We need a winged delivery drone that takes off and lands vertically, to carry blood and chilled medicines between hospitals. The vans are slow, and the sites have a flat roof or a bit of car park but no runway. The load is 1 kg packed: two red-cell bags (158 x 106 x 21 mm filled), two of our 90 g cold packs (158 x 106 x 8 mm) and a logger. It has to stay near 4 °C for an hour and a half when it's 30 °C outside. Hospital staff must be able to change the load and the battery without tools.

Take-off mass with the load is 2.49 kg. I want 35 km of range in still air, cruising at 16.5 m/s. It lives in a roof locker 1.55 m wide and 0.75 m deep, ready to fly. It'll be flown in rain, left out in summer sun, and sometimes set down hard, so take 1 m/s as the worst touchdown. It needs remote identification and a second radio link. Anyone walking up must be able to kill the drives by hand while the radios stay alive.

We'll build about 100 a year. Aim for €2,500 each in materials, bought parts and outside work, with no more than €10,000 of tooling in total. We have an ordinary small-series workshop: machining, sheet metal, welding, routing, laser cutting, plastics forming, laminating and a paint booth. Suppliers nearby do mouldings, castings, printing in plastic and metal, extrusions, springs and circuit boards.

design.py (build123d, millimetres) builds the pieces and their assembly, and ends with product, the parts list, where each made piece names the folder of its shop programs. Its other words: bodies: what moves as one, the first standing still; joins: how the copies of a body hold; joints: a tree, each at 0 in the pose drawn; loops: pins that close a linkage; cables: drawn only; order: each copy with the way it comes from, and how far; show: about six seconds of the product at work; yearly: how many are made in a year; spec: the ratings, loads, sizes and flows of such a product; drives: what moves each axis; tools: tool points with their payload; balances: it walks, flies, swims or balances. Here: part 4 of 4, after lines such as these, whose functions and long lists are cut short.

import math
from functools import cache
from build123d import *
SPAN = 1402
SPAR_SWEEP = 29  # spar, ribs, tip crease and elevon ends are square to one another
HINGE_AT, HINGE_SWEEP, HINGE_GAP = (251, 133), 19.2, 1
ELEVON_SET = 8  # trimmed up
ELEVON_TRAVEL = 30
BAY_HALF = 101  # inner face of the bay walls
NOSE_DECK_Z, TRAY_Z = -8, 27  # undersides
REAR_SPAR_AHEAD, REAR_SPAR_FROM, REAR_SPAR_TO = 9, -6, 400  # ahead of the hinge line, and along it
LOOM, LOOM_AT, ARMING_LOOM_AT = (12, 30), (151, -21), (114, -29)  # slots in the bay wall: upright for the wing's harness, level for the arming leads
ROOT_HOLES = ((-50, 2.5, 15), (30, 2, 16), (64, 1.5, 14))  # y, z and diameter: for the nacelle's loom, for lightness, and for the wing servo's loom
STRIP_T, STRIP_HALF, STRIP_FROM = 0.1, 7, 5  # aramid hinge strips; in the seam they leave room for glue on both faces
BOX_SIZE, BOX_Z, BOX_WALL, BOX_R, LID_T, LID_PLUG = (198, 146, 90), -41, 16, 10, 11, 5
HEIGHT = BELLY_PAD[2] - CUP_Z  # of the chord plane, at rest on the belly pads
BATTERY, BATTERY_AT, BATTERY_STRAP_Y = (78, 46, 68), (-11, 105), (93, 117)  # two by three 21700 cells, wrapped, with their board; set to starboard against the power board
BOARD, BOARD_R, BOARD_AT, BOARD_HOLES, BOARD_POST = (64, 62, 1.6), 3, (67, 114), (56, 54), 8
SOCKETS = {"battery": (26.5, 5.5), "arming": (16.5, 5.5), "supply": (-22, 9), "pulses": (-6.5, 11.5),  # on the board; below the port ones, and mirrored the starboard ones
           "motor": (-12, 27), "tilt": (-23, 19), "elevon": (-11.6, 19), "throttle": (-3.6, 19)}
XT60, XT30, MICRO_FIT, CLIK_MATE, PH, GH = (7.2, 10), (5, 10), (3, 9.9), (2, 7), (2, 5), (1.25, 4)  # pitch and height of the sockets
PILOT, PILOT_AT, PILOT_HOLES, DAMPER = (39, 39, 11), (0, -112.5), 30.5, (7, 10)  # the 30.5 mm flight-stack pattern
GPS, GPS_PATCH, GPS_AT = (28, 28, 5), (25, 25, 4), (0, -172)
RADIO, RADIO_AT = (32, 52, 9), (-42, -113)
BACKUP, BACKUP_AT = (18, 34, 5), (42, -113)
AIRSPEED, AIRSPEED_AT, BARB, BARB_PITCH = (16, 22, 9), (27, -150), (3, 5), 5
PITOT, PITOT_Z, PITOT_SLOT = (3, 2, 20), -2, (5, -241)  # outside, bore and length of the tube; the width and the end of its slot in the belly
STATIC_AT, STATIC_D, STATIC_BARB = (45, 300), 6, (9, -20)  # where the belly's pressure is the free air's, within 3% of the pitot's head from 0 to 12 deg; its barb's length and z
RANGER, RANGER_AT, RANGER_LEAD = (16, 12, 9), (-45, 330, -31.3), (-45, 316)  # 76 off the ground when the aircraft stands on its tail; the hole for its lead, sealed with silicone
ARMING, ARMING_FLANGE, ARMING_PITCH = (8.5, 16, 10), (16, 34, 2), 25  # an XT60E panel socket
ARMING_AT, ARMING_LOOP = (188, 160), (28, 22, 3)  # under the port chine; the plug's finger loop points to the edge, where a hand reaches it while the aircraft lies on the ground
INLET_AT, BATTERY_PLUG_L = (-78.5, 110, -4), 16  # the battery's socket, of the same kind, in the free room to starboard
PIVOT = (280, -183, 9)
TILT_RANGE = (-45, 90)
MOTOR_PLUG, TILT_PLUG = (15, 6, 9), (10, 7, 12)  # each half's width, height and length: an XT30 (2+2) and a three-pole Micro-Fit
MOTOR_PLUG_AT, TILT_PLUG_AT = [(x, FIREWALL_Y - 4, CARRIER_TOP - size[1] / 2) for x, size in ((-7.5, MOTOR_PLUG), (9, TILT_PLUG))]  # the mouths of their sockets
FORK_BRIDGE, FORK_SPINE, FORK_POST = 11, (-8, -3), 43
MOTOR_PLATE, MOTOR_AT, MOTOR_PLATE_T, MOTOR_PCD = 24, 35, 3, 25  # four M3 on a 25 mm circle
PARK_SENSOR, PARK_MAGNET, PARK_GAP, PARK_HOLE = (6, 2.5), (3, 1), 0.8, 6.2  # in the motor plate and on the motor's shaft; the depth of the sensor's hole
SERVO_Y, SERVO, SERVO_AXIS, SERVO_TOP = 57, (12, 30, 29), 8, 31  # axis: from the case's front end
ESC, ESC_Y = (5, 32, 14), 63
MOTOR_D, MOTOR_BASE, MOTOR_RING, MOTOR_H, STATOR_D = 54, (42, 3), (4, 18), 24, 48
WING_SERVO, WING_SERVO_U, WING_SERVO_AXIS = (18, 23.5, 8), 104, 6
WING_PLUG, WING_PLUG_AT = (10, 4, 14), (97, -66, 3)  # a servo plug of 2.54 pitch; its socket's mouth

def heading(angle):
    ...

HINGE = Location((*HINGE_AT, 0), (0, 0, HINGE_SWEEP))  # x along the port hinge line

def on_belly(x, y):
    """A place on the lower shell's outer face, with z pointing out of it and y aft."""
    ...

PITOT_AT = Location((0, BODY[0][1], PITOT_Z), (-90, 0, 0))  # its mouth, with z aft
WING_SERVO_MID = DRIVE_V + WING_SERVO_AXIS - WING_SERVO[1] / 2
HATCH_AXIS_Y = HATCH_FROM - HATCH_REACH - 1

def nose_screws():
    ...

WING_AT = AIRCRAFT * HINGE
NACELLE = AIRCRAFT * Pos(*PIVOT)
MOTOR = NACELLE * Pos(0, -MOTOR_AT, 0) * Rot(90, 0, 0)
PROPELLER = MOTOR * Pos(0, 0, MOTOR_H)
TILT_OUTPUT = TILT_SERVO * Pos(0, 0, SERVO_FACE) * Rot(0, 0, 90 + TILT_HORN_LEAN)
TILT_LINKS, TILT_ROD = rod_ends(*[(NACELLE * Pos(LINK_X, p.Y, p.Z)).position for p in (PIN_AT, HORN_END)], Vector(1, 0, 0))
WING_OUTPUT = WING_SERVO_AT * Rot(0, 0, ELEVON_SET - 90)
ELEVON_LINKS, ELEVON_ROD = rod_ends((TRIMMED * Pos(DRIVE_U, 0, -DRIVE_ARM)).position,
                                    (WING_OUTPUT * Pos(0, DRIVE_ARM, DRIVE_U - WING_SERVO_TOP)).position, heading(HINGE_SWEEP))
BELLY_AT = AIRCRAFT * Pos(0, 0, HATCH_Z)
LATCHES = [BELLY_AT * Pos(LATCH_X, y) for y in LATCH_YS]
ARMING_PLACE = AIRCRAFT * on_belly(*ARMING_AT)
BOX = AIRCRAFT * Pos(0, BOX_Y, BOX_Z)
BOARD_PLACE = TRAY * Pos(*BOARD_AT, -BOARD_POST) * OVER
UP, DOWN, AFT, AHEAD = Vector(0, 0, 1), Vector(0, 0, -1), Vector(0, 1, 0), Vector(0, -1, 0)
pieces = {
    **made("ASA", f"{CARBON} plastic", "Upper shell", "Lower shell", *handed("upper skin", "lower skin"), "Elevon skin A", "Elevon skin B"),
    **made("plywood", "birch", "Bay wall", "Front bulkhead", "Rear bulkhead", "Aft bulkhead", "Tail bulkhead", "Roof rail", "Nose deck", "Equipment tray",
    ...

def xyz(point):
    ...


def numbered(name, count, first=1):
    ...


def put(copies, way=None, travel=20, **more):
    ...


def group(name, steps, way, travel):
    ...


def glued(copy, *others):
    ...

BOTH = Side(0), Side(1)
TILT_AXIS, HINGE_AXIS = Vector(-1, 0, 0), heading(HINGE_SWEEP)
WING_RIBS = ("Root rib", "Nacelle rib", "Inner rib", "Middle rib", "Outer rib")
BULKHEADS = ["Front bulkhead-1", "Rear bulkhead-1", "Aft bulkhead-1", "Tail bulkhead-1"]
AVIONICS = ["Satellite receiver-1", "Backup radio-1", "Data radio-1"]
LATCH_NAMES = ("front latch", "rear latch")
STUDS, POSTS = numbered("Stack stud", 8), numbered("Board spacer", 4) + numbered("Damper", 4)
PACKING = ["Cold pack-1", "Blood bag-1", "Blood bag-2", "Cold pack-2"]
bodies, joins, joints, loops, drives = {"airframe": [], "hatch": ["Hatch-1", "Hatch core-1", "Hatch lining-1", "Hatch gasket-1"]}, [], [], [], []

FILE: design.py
for s in BOTH:
    big, big_balls, small, small_balls = (s.all(name, 2) for name in ("Tilt link", "Tilt link ball", "Elevon link", "Elevon link ball"))
    bodies.update({
        f"{s.name} cradle": [*s.each("Cradle", "Pivot shaft", "Cowl", "Link pin", "Pin washer", "Pin screw", "Link spacer", "Link pin screw", "Motor base", "Motor stator", "Parking sensor"),
                             big_balls[0], *s.all("Bearing inner ring", 2), *s.all("Pivot washer", 2), *s.all("Pivot screw", 2), *s.all("Motor screw", 4)],
        f"{s.name} rotor": [*s.each("Motor bell", "Motor magnet ring", "Parking magnet", "Propeller", "Propeller plate"), *s.all("Propeller screw", 2)],
        f"{s.name} tilt horn": [*s.each("Tilt servo output", "Tilt horn", "Tilt horn screw", "Tilt link screw", "Tilt link nut"), big_balls[1]],
        f"{s.name} tilt rod": [s("Tilt rod"), *big],
        f"{s.name} elevon": [*s.layers("Elevon skin"), *s.layers("Elevon core"), *s.each("Elevon horn", "Elevon link screw", "Elevon link nut"), small_balls[0]],
        f"{s.name} wing horn": [*s.each("Wing servo output", "Wing horn", "Wing horn screw", "Wing link screw"), small_balls[1]],
        f"{s.name} elevon rod": [s("Elevon rod"), *small],
    })
    for end, place, *latch in zip(LATCH_NAMES, LATCHES, *(s.all(f"Latch {part}", 2) for part in ("block", "housing", "button"))):
        bodies[f"{s.name} {end}"] = latch[2:]
        joins += glued(latch[0], latch[1], s("Bay wall"), "Lower shell-1")
        joints.append(s.hinge(end, "airframe", end, place, DOWN, holds_by=latch[1:]))
    locked = [*zip(s.all("Pivot screw", 2), 2 * [s("Pivot shaft")]), *zip(s.all("Motor screw", 4), 4 * [s("Motor base")]),
              *zip(s.all("Propeller screw", 2), 2 * [s("Motor bell")]), *zip(s.all("Tilt servo screw", 2), 2 * [s("Tilt fork")]),
              s.each("Cross bolt", "Tilt fork"), s.each("Link pin screw", "Link pin"), s.each("Pin screw", "Link pin"), s.each("Tilt horn screw", "Tilt servo output"),
              s.each("Wing horn screw", "Wing servo output"), s.each("Wing link screw", "Wing horn"), s.each("Elevon link screw", "Elevon link nut"),
              *zip(2 * [s("Tilt rod")], big), *zip(2 * [s("Elevon rod")], small)]
    joins += [[*threads, "glue"] for threads in locked]  # medium threadlocker, which a key undoes
    joins += [
        *glued(s("Bay wall"), *s.each("Spar collar", "Skid frame"), *BULKHEADS, "Upper shell-1", "Lower shell-1", "Box strap-1"),
        *glued(s("Skid frame"), "Upper shell-1", "Lower shell-1"),
        *glued(s("Roof rail"), *BULKHEADS[:2], "Upper shell-1"),
        *glued(s("Main spar"), "Spar joiner-1", *s.each("Spar collar", *WING_RIBS)),
        *glued(s("Rear spar"), *s.each(*WING_RIBS), *s.layers("Hinge land")),
        *glued(s("Wing strip"), *s.each(*WING_RIBS[2:])),
        *glued(s("Body strip"), "Upper shell-1", "Lower shell-1"),
        *glued(s("Root rib"), "Upper shell-1", "Lower shell-1", "Rear bulkhead-1"),
        *[join for skin, land in zip(s.each("Upper skin", "Lower skin"), s.layers("Hinge land"))
          for join in glued(skin, land, *s.each(*WING_RIBS, "Tip rib", "Rear spar", "Wing strip", "Tip bead", "Servo frame", "Nacelle"))],
        *glued(s("Upper skin"), s("Lower skin")),
        *glued(s("Nacelle"), s("Nacelle bead")),
        *glued(s("Hinge strip"), *s.layers("Hinge land"), *s.layers("Elevon core")),
        *glued(s("Boom"), *s.each("Nacelle rib", "Nacelle", "Boom dowel")),
        *glued(s("Socket carrier"), *s.each("Motor socket", "Tilt socket")),
        [*s.each("Wing socket", "Servo frame"), "snap"],
        *[[*s.each(f"{name} plug", f"{name} socket"), "press"] for name in ("Motor", "Tilt", "Wing")],  # sprung contacts hold each plug, and a hand pulls it out
        *glued(s("Cradle"), *s.each("Cowl", "Link pin", "Parking sensor")),  # the pin's retaining compound only takes up its play: the screw holds it
        *glued(s("Motor bell"), s("Parking magnet")),
        *[[ring, s("Tilt fork"), "press"] for ring in s.all("Bearing outer ring", 2)],  # light; the flanges are shut in between hub and cheeks
        *[[s("Cable tie"), held, "tie"] for held in s.each("Tilt fork", "Speed controller")],
        *glued(s("Speed controller"), s("Tilt fork")),  # an adhesive thermal pad
        *[[*s.layers(name), "glue"] for name in ("Elevon skin", "Elevon core")],
        *[[skin, core, "glue"] for skin, core in zip(s.layers("Elevon skin"), s.layers("Elevon core"))],
        *glued(s("Elevon horn"), s.layers("Elevon skin")[1]),
        *[join for foot, pad in zip(s.all("Belly foot", 2), s.all("Belly pad", 2)) for join in glued(foot, "Lower shell-1", pad)],
        *[[s("Battery strap"), held, "tie"] for held in ("Battery-1", "Equipment tray-1")],
        *glued(s("Battery stop"), "Equipment tray-1", "Aft bulkhead-1"),
        *[[s("Lid strap"), held, "tie"] for held in ("Cold box-1", "Box lid-1")],
    ]
    joints += [
        s.hinge("tilt", "airframe", "cradle", NACELLE, TILT_AXIS, range=list(TILT_RANGE)),
        s.hinge("rotor", "cradle", "rotor", MOTOR * Pos(0, 0, MOTOR_H / 2), AFT),  # the outboard blade goes down, leading edge first
        s.hinge("tilt servo", "airframe", "tilt horn", TILT_OUTPUT, TILT_AXIS),
        s.hinge("tilt link", "tilt horn", "tilt rod", TILT_LINKS[1], TILT_AXIS),
        s.hinge("elevon", "airframe", "elevon", WING_AT * Pos(REAR_SPAR_TO / 2, 0), HINGE_AXIS,
                range=[-ELEVON_TRAVEL - ELEVON_SET, ELEVON_TRAVEL - ELEVON_SET], flexes=s("Hinge strip")),
        s.hinge("wing servo", "airframe", "wing horn", WING_OUTPUT, HINGE_AXIS),
        s.hinge("elevon link", "wing horn", "elevon rod", ELEVON_LINKS[1], HINGE_AXIS),
    ]
    loops += [{"between": [f"{s.name} {rod}", f"{s.name} {moved}"], "type": "ball", "at": xyz(s.at(at)), "axis": xyz(s.at(axis))}
              for rod, moved, at, axis in (("tilt rod", "cradle", TILT_LINKS[0], TILT_AXIS), ("elevon rod", "elevon", ELEVON_LINKS[0], HINGE_AXIS))]
    drives += [
        # The tilt's torques are those at 0, where it hovers and cruises: the linkage gives a peak of 0.5 N m at -45 and 0.95 at 90
        {"joint": f"{s.name} tilt", "by": s.each("Tilt servo case", "Tilt servo output"), "rated": 0.28, "peak": 0.85, "speed": 600},
        # Hover: 14 N at 3,500 rpm and 0.34 N m. At full throttle the controller's limits hold it to 23 N at 4,500 rpm, 0.57 N m and 330 W.
        # It reaches 5,400 rpm only in fast flight, where the propeller asks less torque.
        {"joint": f"{s.name} rotor", "by": s.each("Motor stator", "Motor magnet ring"), "rated": 0.4, "peak": 0.6, "speed": 5400 * 6},
        {"joint": f"{s.name} elevon", "by": s.each("Wing servo case", "Wing servo output"), "rated": 0.15, "peak": 0.5, "speed": 500},
    ]

joins += [
    *glued("Upper shell-1", "Lower shell-1", *BULKHEADS, "Nose block-1", "Tail bead-1"),
    *glued("Lower shell-1", *BULKHEADS, "Nose block-1", "Tail bead-1", "Hatch strip-1", "Tail skid-1", "Rangefinder pod-1", "Arming seat-1", "Nose frame-1", "Static port-1"),
    *glued("Nose block-1", "Pitot tube-1"),
    *glued("Nose frame-1", "Nose seal-1"),
    *glued("Nose deck-1", "Front bulkhead-1", "Spar joiner-1"),
    *glued("Nose deck-1", *AVIONICS, "Airspeed sensor-1"),  # foam tape that peels off
    *glued("Equipment tray-1", *BULKHEADS[1:3], *numbered("Bay wall", 2), "Battery bracket-1"),
    *[join for stud, screw, post, deck in zip(STUDS, numbered("Stack screw", 8), POSTS, 4 * ["Equipment tray-1"] + 4 * ["Nose deck-1"])
      for join in (*glued(stud, deck, post), *glued(screw, post))],  # epoxy under the stud's head, strong threadlocker on the stud and weak on the screw
    *glued("Tail keel-1", *BULKHEADS[2:], "Upper shell-1", "Lower shell-1", "Tail skid-1"),
    *glued("Tail skid-1", "Tail pad-1"),
    *glued("Rangefinder pod-1", "Rangefinder-1", "Rangefinder window-1"),  # silicone that peels off
    *glued("Hatch-1", "Hatch core-1", "Hatch strip-1"),
    *glued("Hatch lining-1", "Hatch core-1", "Hatch gasket-1"),
    *glued("Cold box-1", "Box liner-1"),
    *glued("Box lid-1", "Temperature logger-1"),
    *[[upper, lower, "rests"] for lower, upper in zip(["Box liner-1", *PACKING], PACKING)],
    ["Box strap-1", "Cold box-1", "tie"],
    *[[f"{name} plug-1", f"{name} socket-1", "press"] for name in ("Arming", "Battery")],  # sprung contacts hold each plug, and a hand pulls it out
]
joints += [
    {"name": "hatch", "type": "hinge", "on": "airframe", "moves": "hatch", "at": xyz(BELLY_AT * Pos(0, HATCH_AXIS_Y, -STRIP_T / 2)), "axis": [-1, 0, 0], "range": [0, 110],
     "after": {f"{s.name} {end}": 90 for s in BOTH for end in LATCH_NAMES}, "flexes": "Hatch strip-1", "holds_by": "hand", "lifted": True},
]


def wing_frame(s):
    span, out = s.at(heading(SPAR_SWEEP)), s.at((1, 0, 0))
    return [put(s("Main spar"), span, 130), put(s("Spar collar"), span, 540), *[put(s(rib), span, 400) for rib in WING_RIBS], put(s("Rear spar"), s.at(heading(HINGE_SWEEP + 90))),
            put(s("Tip rib"), UP), put(s("Wing strip"), s.at(heading(SPAR_SWEEP - 90))), put(s("Boom"), AHEAD, 50), put(s("Boom dowel"), out, 25),
            put([*s.all("Latch block", 2), s("Skid frame")], out), put(s("Root grommet"), -out)]


def close_wing(s):
    """The upper skin lies in a cradle, which sets the twist while the frame's glue cures. The looms are laid, with their slack, before the lower skin shuts them in."""
    skins, cores, lands = (s.layers(name) for name in ("Elevon skin", "Elevon core", "Hinge land"))
    elevon = [put(skins[1]), *[put(copy, UP) for copy in (cores[1], s("Hinge strip"), cores[0], skins[0])], put(s("Elevon horn"), DOWN)]
    return [put(s("Upper skin"), UP, 50), put(lands[0], DOWN), *group(f"{s.name} elevon", elevon, DOWN, 40), put(lands[1], DOWN),
            put(s("Servo frame"), DOWN, 40), put(s("Tip bead"), in_place="poured"), put(s("Lower skin"), DOWN, 50)]


def linkage(s, link, rod, along):
    ends = list(zip(s.all(link, 2), s.all(f"{link} ball", 2)))
    way = s.at(Plane(along).z_dir)
    return [put(s(rod)), put(list(ends[0]), -way), put(list(ends[1]), way)]


def tilt_unit(s):
    out = s.at((1, 0, 0))
    motor = [put(s.each("Motor base", "Motor stator", "Motor magnet ring", "Motor bell")), put(s("Parking magnet"), AFT)]
    cradle = [put(s("Cradle")), put(s("Link pin"), out, 30), put(s("Pin washer"), -out), put(s("Pin screw"), -out), put(s("Cowl"), AHEAD, 40),
              put(s("Parking sensor"), AHEAD), *group(f"{s.name} motor", motor, AHEAD, 20), put(s.all("Motor screw", 4), AFT)]
    rings = zip(s.all("Bearing outer ring", 2), s.all("Bearing inner ring", 2), (out, -out))
    ends = zip(s.all("Pivot washer", 2), s.all("Pivot screw", 2), (out, -out))
    unit = [put(s("Tilt fork")), *[put([outer, inner], path=[xyz(way * -8), xyz(UP * 20)]) for outer, inner, way in rings],
            *group(f"{s.name} cradle", cradle, AHEAD, 30), put(s("Pivot shaft"), out, 40),
            *[put(copy, way) for washer, screw, way in ends for copy in (washer, screw)],
            put(s("Speed controller"), -out), put(s("Cable tie"), in_place="tied")]
    horn = [*linkage(s, "Tilt link", "Tilt rod", TILT_ROD), put(s("Tilt horn"), out), put(s("Tilt link screw"), -out), put(s("Tilt link nut"), out)]
    # The sockets are made off on the loom's slack, below the nacelle, and the plugs are mated there too.
    carrier = [put(s("Socket carrier")), put(s.each("Motor socket", "Tilt socket"), UP), put(s.each("Motor plug", "Tilt plug"), AHEAD, 10)]
    return [put(s("Nacelle"), AHEAD, 200), put(s("Nacelle bead"), in_place="poured"),
            *group(f"{s.name} tilt unit", unit, AHEAD, 160), put(s("Cross bolt"), DOWN, 45),
            put(s.each("Tilt servo case", "Tilt servo output"), out, 40), put(s.all("Tilt servo screw", 2), out),
            *group(f"{s.name} socket carrier", carrier, DOWN, 30), put(s.all("Carrier screw", 2), DOWN),
            *group(f"{s.name} tilt linkage", horn, out, 20), *[put(s(name), out) for name in ("Tilt horn screw", "Link spacer", "Link pin screw")]]


def elevon_drive(s):
    out = s.at(HINGE_AXIS)
    servo = [*linkage(s, "Elevon link", "Elevon rod", ELEVON_ROD), put(s("Wing horn"), -out), put(s("Wing link screw"), out),
             put(s.each("Wing servo case", "Wing servo output"), -out), put(s("Wing horn screw"), out)]
    mated = [put(s("Wing socket")), put(s("Wing plug"), s.at(heading(HINGE_SWEEP + 90)), 10)]  # outside the window, on the slack of loom and lead
    return [*group(f"{s.name} wing plug", mated, DOWN, 25), *group(f"{s.name} elevon drive", servo, DOWN, 30), put(s.all("Wing servo screw", 2), DOWN, 30),
            put(s("Elevon link screw"), out), put(s("Elevon link nut"), -out), put(s("Servo cover"), DOWN), put(s.all("Cover screw", 2), DOWN)]


ARMING_OUT = Plane(ARMING_PLACE).z_dir
belly = [put("Lower shell-1"), put("Arming seat-1", -ARMING_OUT, 60), put(["Nose frame-1", "Static port-1"], UP, 60), put(numbered("Belly foot", 4), DOWN),
         put(numbered("Belly pad", 4), DOWN), put("Tail skid-1", DOWN, 30), put("Tail pad-1", AFT),
         *group("rangefinder", [put("Rangefinder pod-1"), put("Rangefinder-1", AFT), put("Rangefinder window-1", AFT)], DOWN, 30)]
load = [put("Cold box-1"), put("Box liner-1", UP, 80), *[put(copy, UP, 80) for copy in PACKING],
        *group("lid", [put("Box lid-1"), put("Temperature logger-1", DOWN)], UP, 20), put(numbered("Lid strap", 2), in_place="tied")]
order = [
    put("Rear bulkhead-1"), *[put(copy, AFT) for copy in ("Equipment tray-1", "Aft bulkhead-1")], put([*numbered("Battery stop", 2), "Battery bracket-1"], DOWN, 80),
    put(numbered("Bay wall", 2), UP, 120), put(["Front bulkhead-1", "Tail bulkhead-1"], DOWN, 120), put("Tail keel-1", UP, 120),
    put(["Loom grommet-1", "Loom grommet-3"], (1, 0, 0)), put("Loom grommet-2", (-1, 0, 0)), put(numbered("Roof rail", 2), UP), put("Nose deck-1", AHEAD),
    put(STUDS, UP, 60), put("Spar joiner-1", UP, 70),
    *[step for s in BOTH for step in wing_frame(s)],
    put(POSTS, DOWN, 60), put(["Power board-1", "Autopilot-1"], DOWN, 60), put(numbered("Stack screw", 8), DOWN, 60),
    put("Battery socket-1", DOWN, 60), put(numbered("Battery screw", 2), DOWN, 60),
    put([*AVIONICS, "Airspeed sensor-1"], DOWN, 70),
    put("Upper shell-1", UP, 70), put([s("Body strip") for s in BOTH], DOWN, 40), *group("nose", [put("Nose block-1"), put("Pitot tube-1", AHEAD, 25)], DOWN, 40),
    *[step for s in BOTH for step in close_wing(s)], put("Tail bead-1", in_place="poured"), *group("belly", belly, DOWN, 70),
    *[step for s in BOTH for step in tilt_unit(s) + elevon_drive(s)],
    put("Battery-1", DOWN, 70), put(numbered("Battery strap", 2), in_place="tied"), put("Battery plug-1", DOWN, 50),
    *group("load", load, DOWN, 120), put("Box strap-1", in_place="tied"),
    *group("hatch", [put("Hatch-1"), *[put(f"Hatch {layer}-1", UP) for layer in ("core", "lining", "gasket")]], DOWN, 20), put("Hatch strip-1", DOWN),
    *[put(list(latch), DOWN) for latch in zip(numbered("Latch housing", 4), numbered("Latch button", 4))],
    put("Nose seal-1", DOWN, 40), put("Nose cover-1", DOWN, 40), *[put(copy, Plane(place).z_dir) for copy, place in zip(numbered("Nose screw", 4), nose_screws())],
    put("Arming socket-1", ARMING_OUT), put(numbered("Arming screw", 2), ARMING_OUT),
    *[step for s in BOTH for step in (put(s("Propeller"), AHEAD), put(s("Propeller plate"), AHEAD), put(s.all("Propeller screw", 2), AHEAD))],
    put("Arming plug-1", ARMING_OUT),
]


def cable(d, colour, *corners, bodies=("airframe", "airframe"), fixed=0):
    """Straight runs between corners, measured from the chord plane, with bends of three diameters' radius or more.

    The last runs may lie on a second body: all but the first `fixed` corners."""
    corners = [Vector(corner) + Vector(0, 0, HEIGHT) for corner in corners]
    ways = [(b - a).normalized() for a, b in zip(corners, corners[1:])]
    through = [(0, corners[0], ways[0])]
    for k, (corner, before, after) in enumerate(zip(corners[1:], ways, ways[1:]), 1):
        reach = 3.2 * d * math.tan(math.radians(before.get_angle(after)) / 2) + 0.3
        through += [(k, corner - before * reach, before), (k, corner + after * reach, after)]
    through.append((len(ways), corners[-1], ways[-1]))
    return {"d": d, "finish": f"{colour} rubber", "through": [[bodies[k >= fixed], xyz(point), xyz(way)] for k, point, way in through]}


def socket(name, kind, s=BOTH[0], along=0, across=0):
    """The mouth of one of the board's sockets, or of one of its pins."""
    x, y = SOCKETS[name]
    return (BOARD_PLACE * Pos(s.sign * x + along * kind[0] / 2, y + across * kind[0] / 2, BOARD[2] + kind[1])).position - Vector(0, 0, HEIGHT)


def level(point, z):
    return Vector(point.X, point.Y, z)


def in_nacelle(x, y, z):
    return Vector(PIVOT) + Vector(x, y, z)


def to_wing(s, start, lane, *corners):
    """Down from the board, along the corridor behind the battery and out through the bay wall."""
    turn = min(start.X + s.sign * 12, BAY_HALF - 7)
    return [start, level(start, lane - 26), (turn, LOOM_AT[0], lane - 26), *map(s.at, [(130, LOOM_AT[0], lane - 26), *corners])]


def to_nacelle(s, start, lane, *corners):
    """Forward outside the bay, over the spar, through the root rib, round a loop of 65 slack ahead of the spar, and out of the wing's notch to a socket in the carrier."""
    y, z, _ = ROOT_HOLES[0]
    z += lane - 0.5
    return to_wing(s, start, lane, (130, -32, 15 + lane), (190, -62, 15 + lane), (228, y, z), (251, y, z), (251, -18, z), (268.5, -18, z), (268.5, -46, z), *corners)


def contact(at, size, end, across, up=0):
    """Where a lead leaves a nacelle's plug (end -1) or socket (end 1)."""
    return in_nacelle(at[0] + across, at[1] + end * size[2], at[2] + up)


def ahead(point, distance):
    return point - Vector(0, distance, 0)


# Rails. Battery: 22.2 V from six cells with their own protection, 45 A at most. The arming plug lies in the plus lead of all drives, and pulling it cuts them.
#   The battery's own plug, to starboard of it, is the main switch; a 14 AWG silicone pair leads from the socket to the power board. All rails together draw 34 A at most.
#   22.2 V, 30 A peak: power board, through the shunt, to two speed controllers (16 AWG pairs); each feeds its motor by three 16 AWG wires.
#     Each limits itself to 15 A from the battery and 19 A in the motor, whatever the throttle and the charge: a 17 x 10 propeller would ask 25 A.
#   7.4 V, 5 A, twice: a fused regulator for each side feeds its tilt servo (3.5 A at stall; 20 AWG and 5 A Micro-Fit plugs) and its wing servo (0.9 A; a 2 A plug).
#   5 V, 3 A: a third regulator, fused and ahead of the arming plug, so that autopilot and radios work while the drives are dead. They draw 1 A, and 2.5 A while
#     the modem sends, by a six-core harness with two 2 A contacts for each pole; it also carries the voltage and current readings. A second harness brings six pulses back.
#     An electrolytic capacitor behind this regulator's fuse damps the battery leads' ringing as the main plug goes in.
# The autopilot feeds and reads the satellite receiver, both radios, the airspeed sensor and the rangefinder, by two pairs each. Its pulses reach the controllers
# by the throttle leads. The wings' looms stay in the airframe; each controller and servo has a lead of its own. Looms and leads have loops of slack,
# so that every pair of plug and socket comes out of its opening, and is mated or parted with both hands.
# From the keyed side, port and starboard alike: a controller's plug has plus, minus and throttle, and a servo's has pulse, 7.4 V and ground.
# The servos hold their own position sensors. Each controller feeds and reads an angle sensor on its motor's shaft, by two pairs: after a landing it parks the blades level,
# and the rotors fold forward to tilt 0 before the arming plug is pulled. Turned over for loading, the aircraft then lies on its flat roof, over rails, walls and frames,
# with nacelles and propellers 17 or more off the ground. There are no brakes or fans. The logger has its own cell.
ESC_X, HEAVY_Z = FORK_SPINE[0] - ESC[0] / 2, ARMING_LOOM_AT[1]
cables = []
for pin, colour, high, lane, drop in ((-1, "red", 17.5, (143, 6), (31.5, -16.5)), (1, "black", 21.5, (146.5, 12), (35, -12))):
    inlet, loop = socket("battery", XT60, across=pin), socket("arming", XT60, across=pin)
    cup = (on_belly(*ARMING_AT) * Pos(ARMING[0] / 2, pin * XT60[0] / 2, 2 - ARMING[2])).position
    x, y, end = INLET_AT[0], INLET_AT[1] - pin * XT60[0] / 2, Vector(BATTERY_AT[0] - BATTERY[0] / 2, BATTERY_AT[1] - 1.8 * pin, 8)
    beside = end.X - 6
    cables += [cable(3.4, colour, end, (beside, end.Y, -4), (beside, end.Y, -38), (x, y, -38), (x, y, INLET_AT[2] - ARMING_FLANGE[2] - BATTERY_PLUG_L)),
               cable(3.4, colour, (x, y, INLET_AT[2] + ARMING[2]), (x, y, high), (beside, y, high), (beside, *lane), (drop[0], *lane), (drop[0], lane[0], drop[1]),
                     level(inlet, drop[1]), inlet),  # behind the battery, through both stops
               cable(3.4, "red", loop, level(loop, HEAVY_Z), (122 - 2 * pin, loop.Y, HEAVY_Z), (160 - 2 * pin, cup.Y - 10, HEAVY_Z + 4), cup)]
for s in BOTH:
    for d, colour, start, lane, across, x in ((2.6, "red", socket("motor", XT30, s, along=s.sign), -3.4, -4.5, -21.4),
                                              (2.6, "black", socket("motor", XT30, s, along=-s.sign), -0.7, 0, -18.5),
                                              (1.2, "white", socket("throttle", PH, s), 1.4, 4.5, -16.3)):
        behind, before = (contact(MOTOR_PLUG_AT, MOTOR_PLUG, end, across) for end in (1, -1))
        tail = ESC_Y + 9 - 0.8 * across
        loop = [(ESC_X - ESC[0] / 2, tail + 2, 4.5), (x, tail - 4, 4.5), (x, 38, 4.5), (x, 38, -13), (x, 62, -13)]
        cables += [cable(d, colour, *to_nacelle(s, start, lane, ahead(behind, -12), behind)),
                   cable(d, colour, *map(s.at, (*(in_nacelle(*corner) for corner in loop), ahead(before, 8), before)))]
    for k, colour in ((-1, "orange"), (0, "red"), (1, "brown")):  # the servo leads' three cores: pulse, 7.4 V and ground, on the sockets' pins 1, 2 and 3
        behind, before = (contact(TILT_PLUG_AT, TILT_PLUG, end, k * MICRO_FIT[0]) for end in (1, -1))
        loop = [in_nacelle(TILT_PLUG_AT[0] + k * MICRO_FIT[0], y, z) for y, z in ((75, -SERVO[0] / 2), (75, -11), (52, -11), (52, -20.5), (72, -20.5))]
        hole_y, hole_z, _ = ROOT_HOLES[2]
        (u, v, z), pole, side, back = WING_PLUG_AT, 2.54 * k, 1.1 * k, WING_SERVO_MID + WING_SERVO[1] / 2
        loom, lead = [[(HINGE * Pos(*corner)).position for corner in way] for way in (
            [(84, -97, z + side), (125, -97, z + side), (125, -89.8, z + side), (u + pole, -89.8, z + side), (u + pole, v - WING_PLUG[2], z)],
            [(u + pole, v + WING_PLUG[2], z), (u + pole, back + 1.6, z), (u + side, back + 1.6, -4.3), (u + side, side - 75, -4.3), (106.4 - side, side - 75, -4.3),
             (106.4 - side, back + 4, -4.3), (106.4 - side, back + 4, z), (106.4 - side, back, z)])]
        cables += [
            cable(1.3, colour, *to_nacelle(s, socket("tilt", MICRO_FIT, s, along=2 * k), 4 + 1.3 * k, in_nacelle(-11.5, 119 + 1.3 * k, 1.3 * k - 11), ahead(behind, -9 - 1.3 * k), behind)),
            cable(1.3, colour, *map(s.at, (*loop, ahead(before, 4), before))),
            cable(1, colour, *to_wing(s, socket("elevon", PH, s, along=2 * k), 7.2 + k, (175, 110, k - 8), (195, hole_y, hole_z + k), (335, hole_y, hole_z + k), *loom)),
            cable(1, colour, *map(s.at, lead)),
        ]
    for d, colour, k, z in ((2.6, "black", 1, -18), (2.6, "black", 0, -18), (2.6, "black", -1, -18), (1, "red", -1.7, -16), (1, "black", -2.1, -15)):  # the slack loop under the tilt axis
        y, side = ESC_Y - 8 + 3.5 * k, 2.7 * k
        to_motor = [(side, -16, -14), (side, -MOTOR_AT - 8, -14)]
        to_sensor = [(side - 1.5, -14, -14), (side - 1.5, -21, 0.6), (side + 5.1, -27, 0.6), (side + 5.1, PARK_GAP + PARK_SENSOR[1] - MOTOR_AT, 0.6)]
        way = [(ESC_X, y, -ESC[2] / 2), (ESC_X, y, z), (12 + side, 38 + k, z), (side - 12, 19, z), (side, 0, z + 1), *(to_motor if d > 1 else to_sensor)]
        cables.append(cable(d, colour, *[s.at(in_nacelle(*corner)) for corner in way], bodies=("airframe", f"{s.name} cradle"), fixed=4))
pilot_side, pilot_front, pilot_z = PILOT[0] / 2, PILOT_AT[1] - PILOT[1] / 2, NOSE_DECK_Z - DAMPER[1] - 7
for harness, z, lane in ((socket("supply", CLIK_MATE), -2, 0), (socket("pulses", GH), -6, 4)):
    cables.append(cable(3, "black", harness, level(harness, z), (121 + lane, harness.Y, z), (121 + lane, 40, -15), (121 + lane, -116 - lane, -15),
                        (70, -116 - lane, pilot_z), (pilot_side, -116 - lane, pilot_z)))
for beside, way in (
        ((0, 0.6, 0), [(-pilot_side, -106, pilot_z), (RADIO_AT[0], -106, pilot_z), (RADIO_AT[0], -106, NOSE_DECK_Z - RADIO[2])]),
        ((0, 0.6, 0), [(pilot_side, -106, pilot_z), (BACKUP_AT[0], -106, pilot_z), (BACKUP_AT[0], -106, NOSE_DECK_Z - BACKUP[2])]),
        ((0.6, 0, 0), [(-4, pilot_front, pilot_z), (-4, -141, pilot_z), (-4, -150, NOSE_DECK_Z - 2.5), (-4, GPS_AT[1] + GPS[1] / 2, NOSE_DECK_Z - 2.5)]),
        ((0.45, 0.45, 0), [(6, pilot_front, pilot_z), (6, AIRSPEED_AT[1], pilot_z), (*AIRSPEED_AT, pilot_z), (*AIRSPEED_AT, NOSE_DECK_Z - AIRSPEED[2])]),
        ((0.45, 0, 0.45), [(-pilot_side + 0.45, -120, pilot_z), (-70, -120, pilot_z), (-121, -120, -15), (-121, 40, -15), (-121, 185, -6), (-38, 238, -6), (-40, 275, -6),
                           (*RANGER_LEAD, -10), (*RANGER_LEAD, -28), (RANGER_LEAD[0], RANGER_AT[1] - RANGER[1] / 2, -28)])):
    for colour, k in (("red", 1), ("black", -1)):  # a supply pair and a data pair
        cables.append(cable(1.2, colour, *[Vector(corner) + Vector(beside) * k for corner in way]))
# Two silicone hoses lead the air from the pitot tube's mouth, at the point of the nose, and from the static port to the sensor; the hull's air is no part of the reading.
total, static = (Vector(AIRSPEED_AT[0] + k * BARB_PITCH / 2, AIRSPEED_AT[1] - AIRSPEED[1] / 2 - BARB[1], NOSE_DECK_Z - AIRSPEED[2] / 2) for k in (-1, 1))
pitot_end = (PITOT_AT * Pos(0, 0, PITOT[2])).position
cables += [cable(4, "white", pitot_end, ahead(pitot_end, -10), (total.X + 1, -200, -5), ahead(total, 16), total),
           cable(4, "white", (STATIC_AT[0], STATIC_AT[1] - STATIC_BARB[0], STATIC_BARB[1]), (STATIC_AT[0], 235, STATIC_BARB[1]), (118, 195, 6), (118, -35, 6), (115, -70, -10),
                 (115, -126, -10), (56, -150, static.Z), (56, static.Y - 16, static.Z), ahead(static, 16), static)]


def both_sides(joint, port, starboard=None):
    return {f"port {joint}": port, f"starboard {joint}": port if starboard is None else starboard}


product = {
    "name": "Carbon fibre VTOL wing drone for medical deliveries",
    "yearly": 100,
    "pieces": pieces, "bodies": bodies, "joins": joins, "joints": joints, "loops": loops, "drives": drives, "order": order,
    "cables": cables,
    "tools": [{"on": "Cold box-1", "at": xyz(BOX * Pos(0, 0, BOX_SIZE[2] / 2)), "payload_kg": 1}],
    "balances": True,
    "show": [
        {"move": both_sides("tilt", 90), "seconds": 1},
        {"move": both_sides("rotor", 720), "seconds": 1, "steady": True},
        {"move": {**both_sides("rotor", 1440), **both_sides("tilt", 72, 90), **both_sides("elevon", 22, -38)}, "seconds": 1, "steady": True},
        {"move": {**both_sides("rotor", 2160), **both_sides("tilt", 90, 72), **both_sides("elevon", -38, 22)}, "seconds": 1, "steady": True},
        {"move": {**both_sides("rotor", 2880), **both_sides("tilt", 90), **both_sides("elevon", 22)}, "seconds": 1, "steady": True},
        {"move": {**both_sides("tilt", 0), **both_sides("elevon", 0)}, "seconds": 1},
    ],
    "spec": {"size": [SPAN, 668, 121], "grams": 2490, "volts": 22.2,
             "loads": [{"on": s("Propeller"), "newtons": 23, "way": xyz(AHEAD), "at": xyz(s.at(PROPELLER))} for s in BOTH]},
}
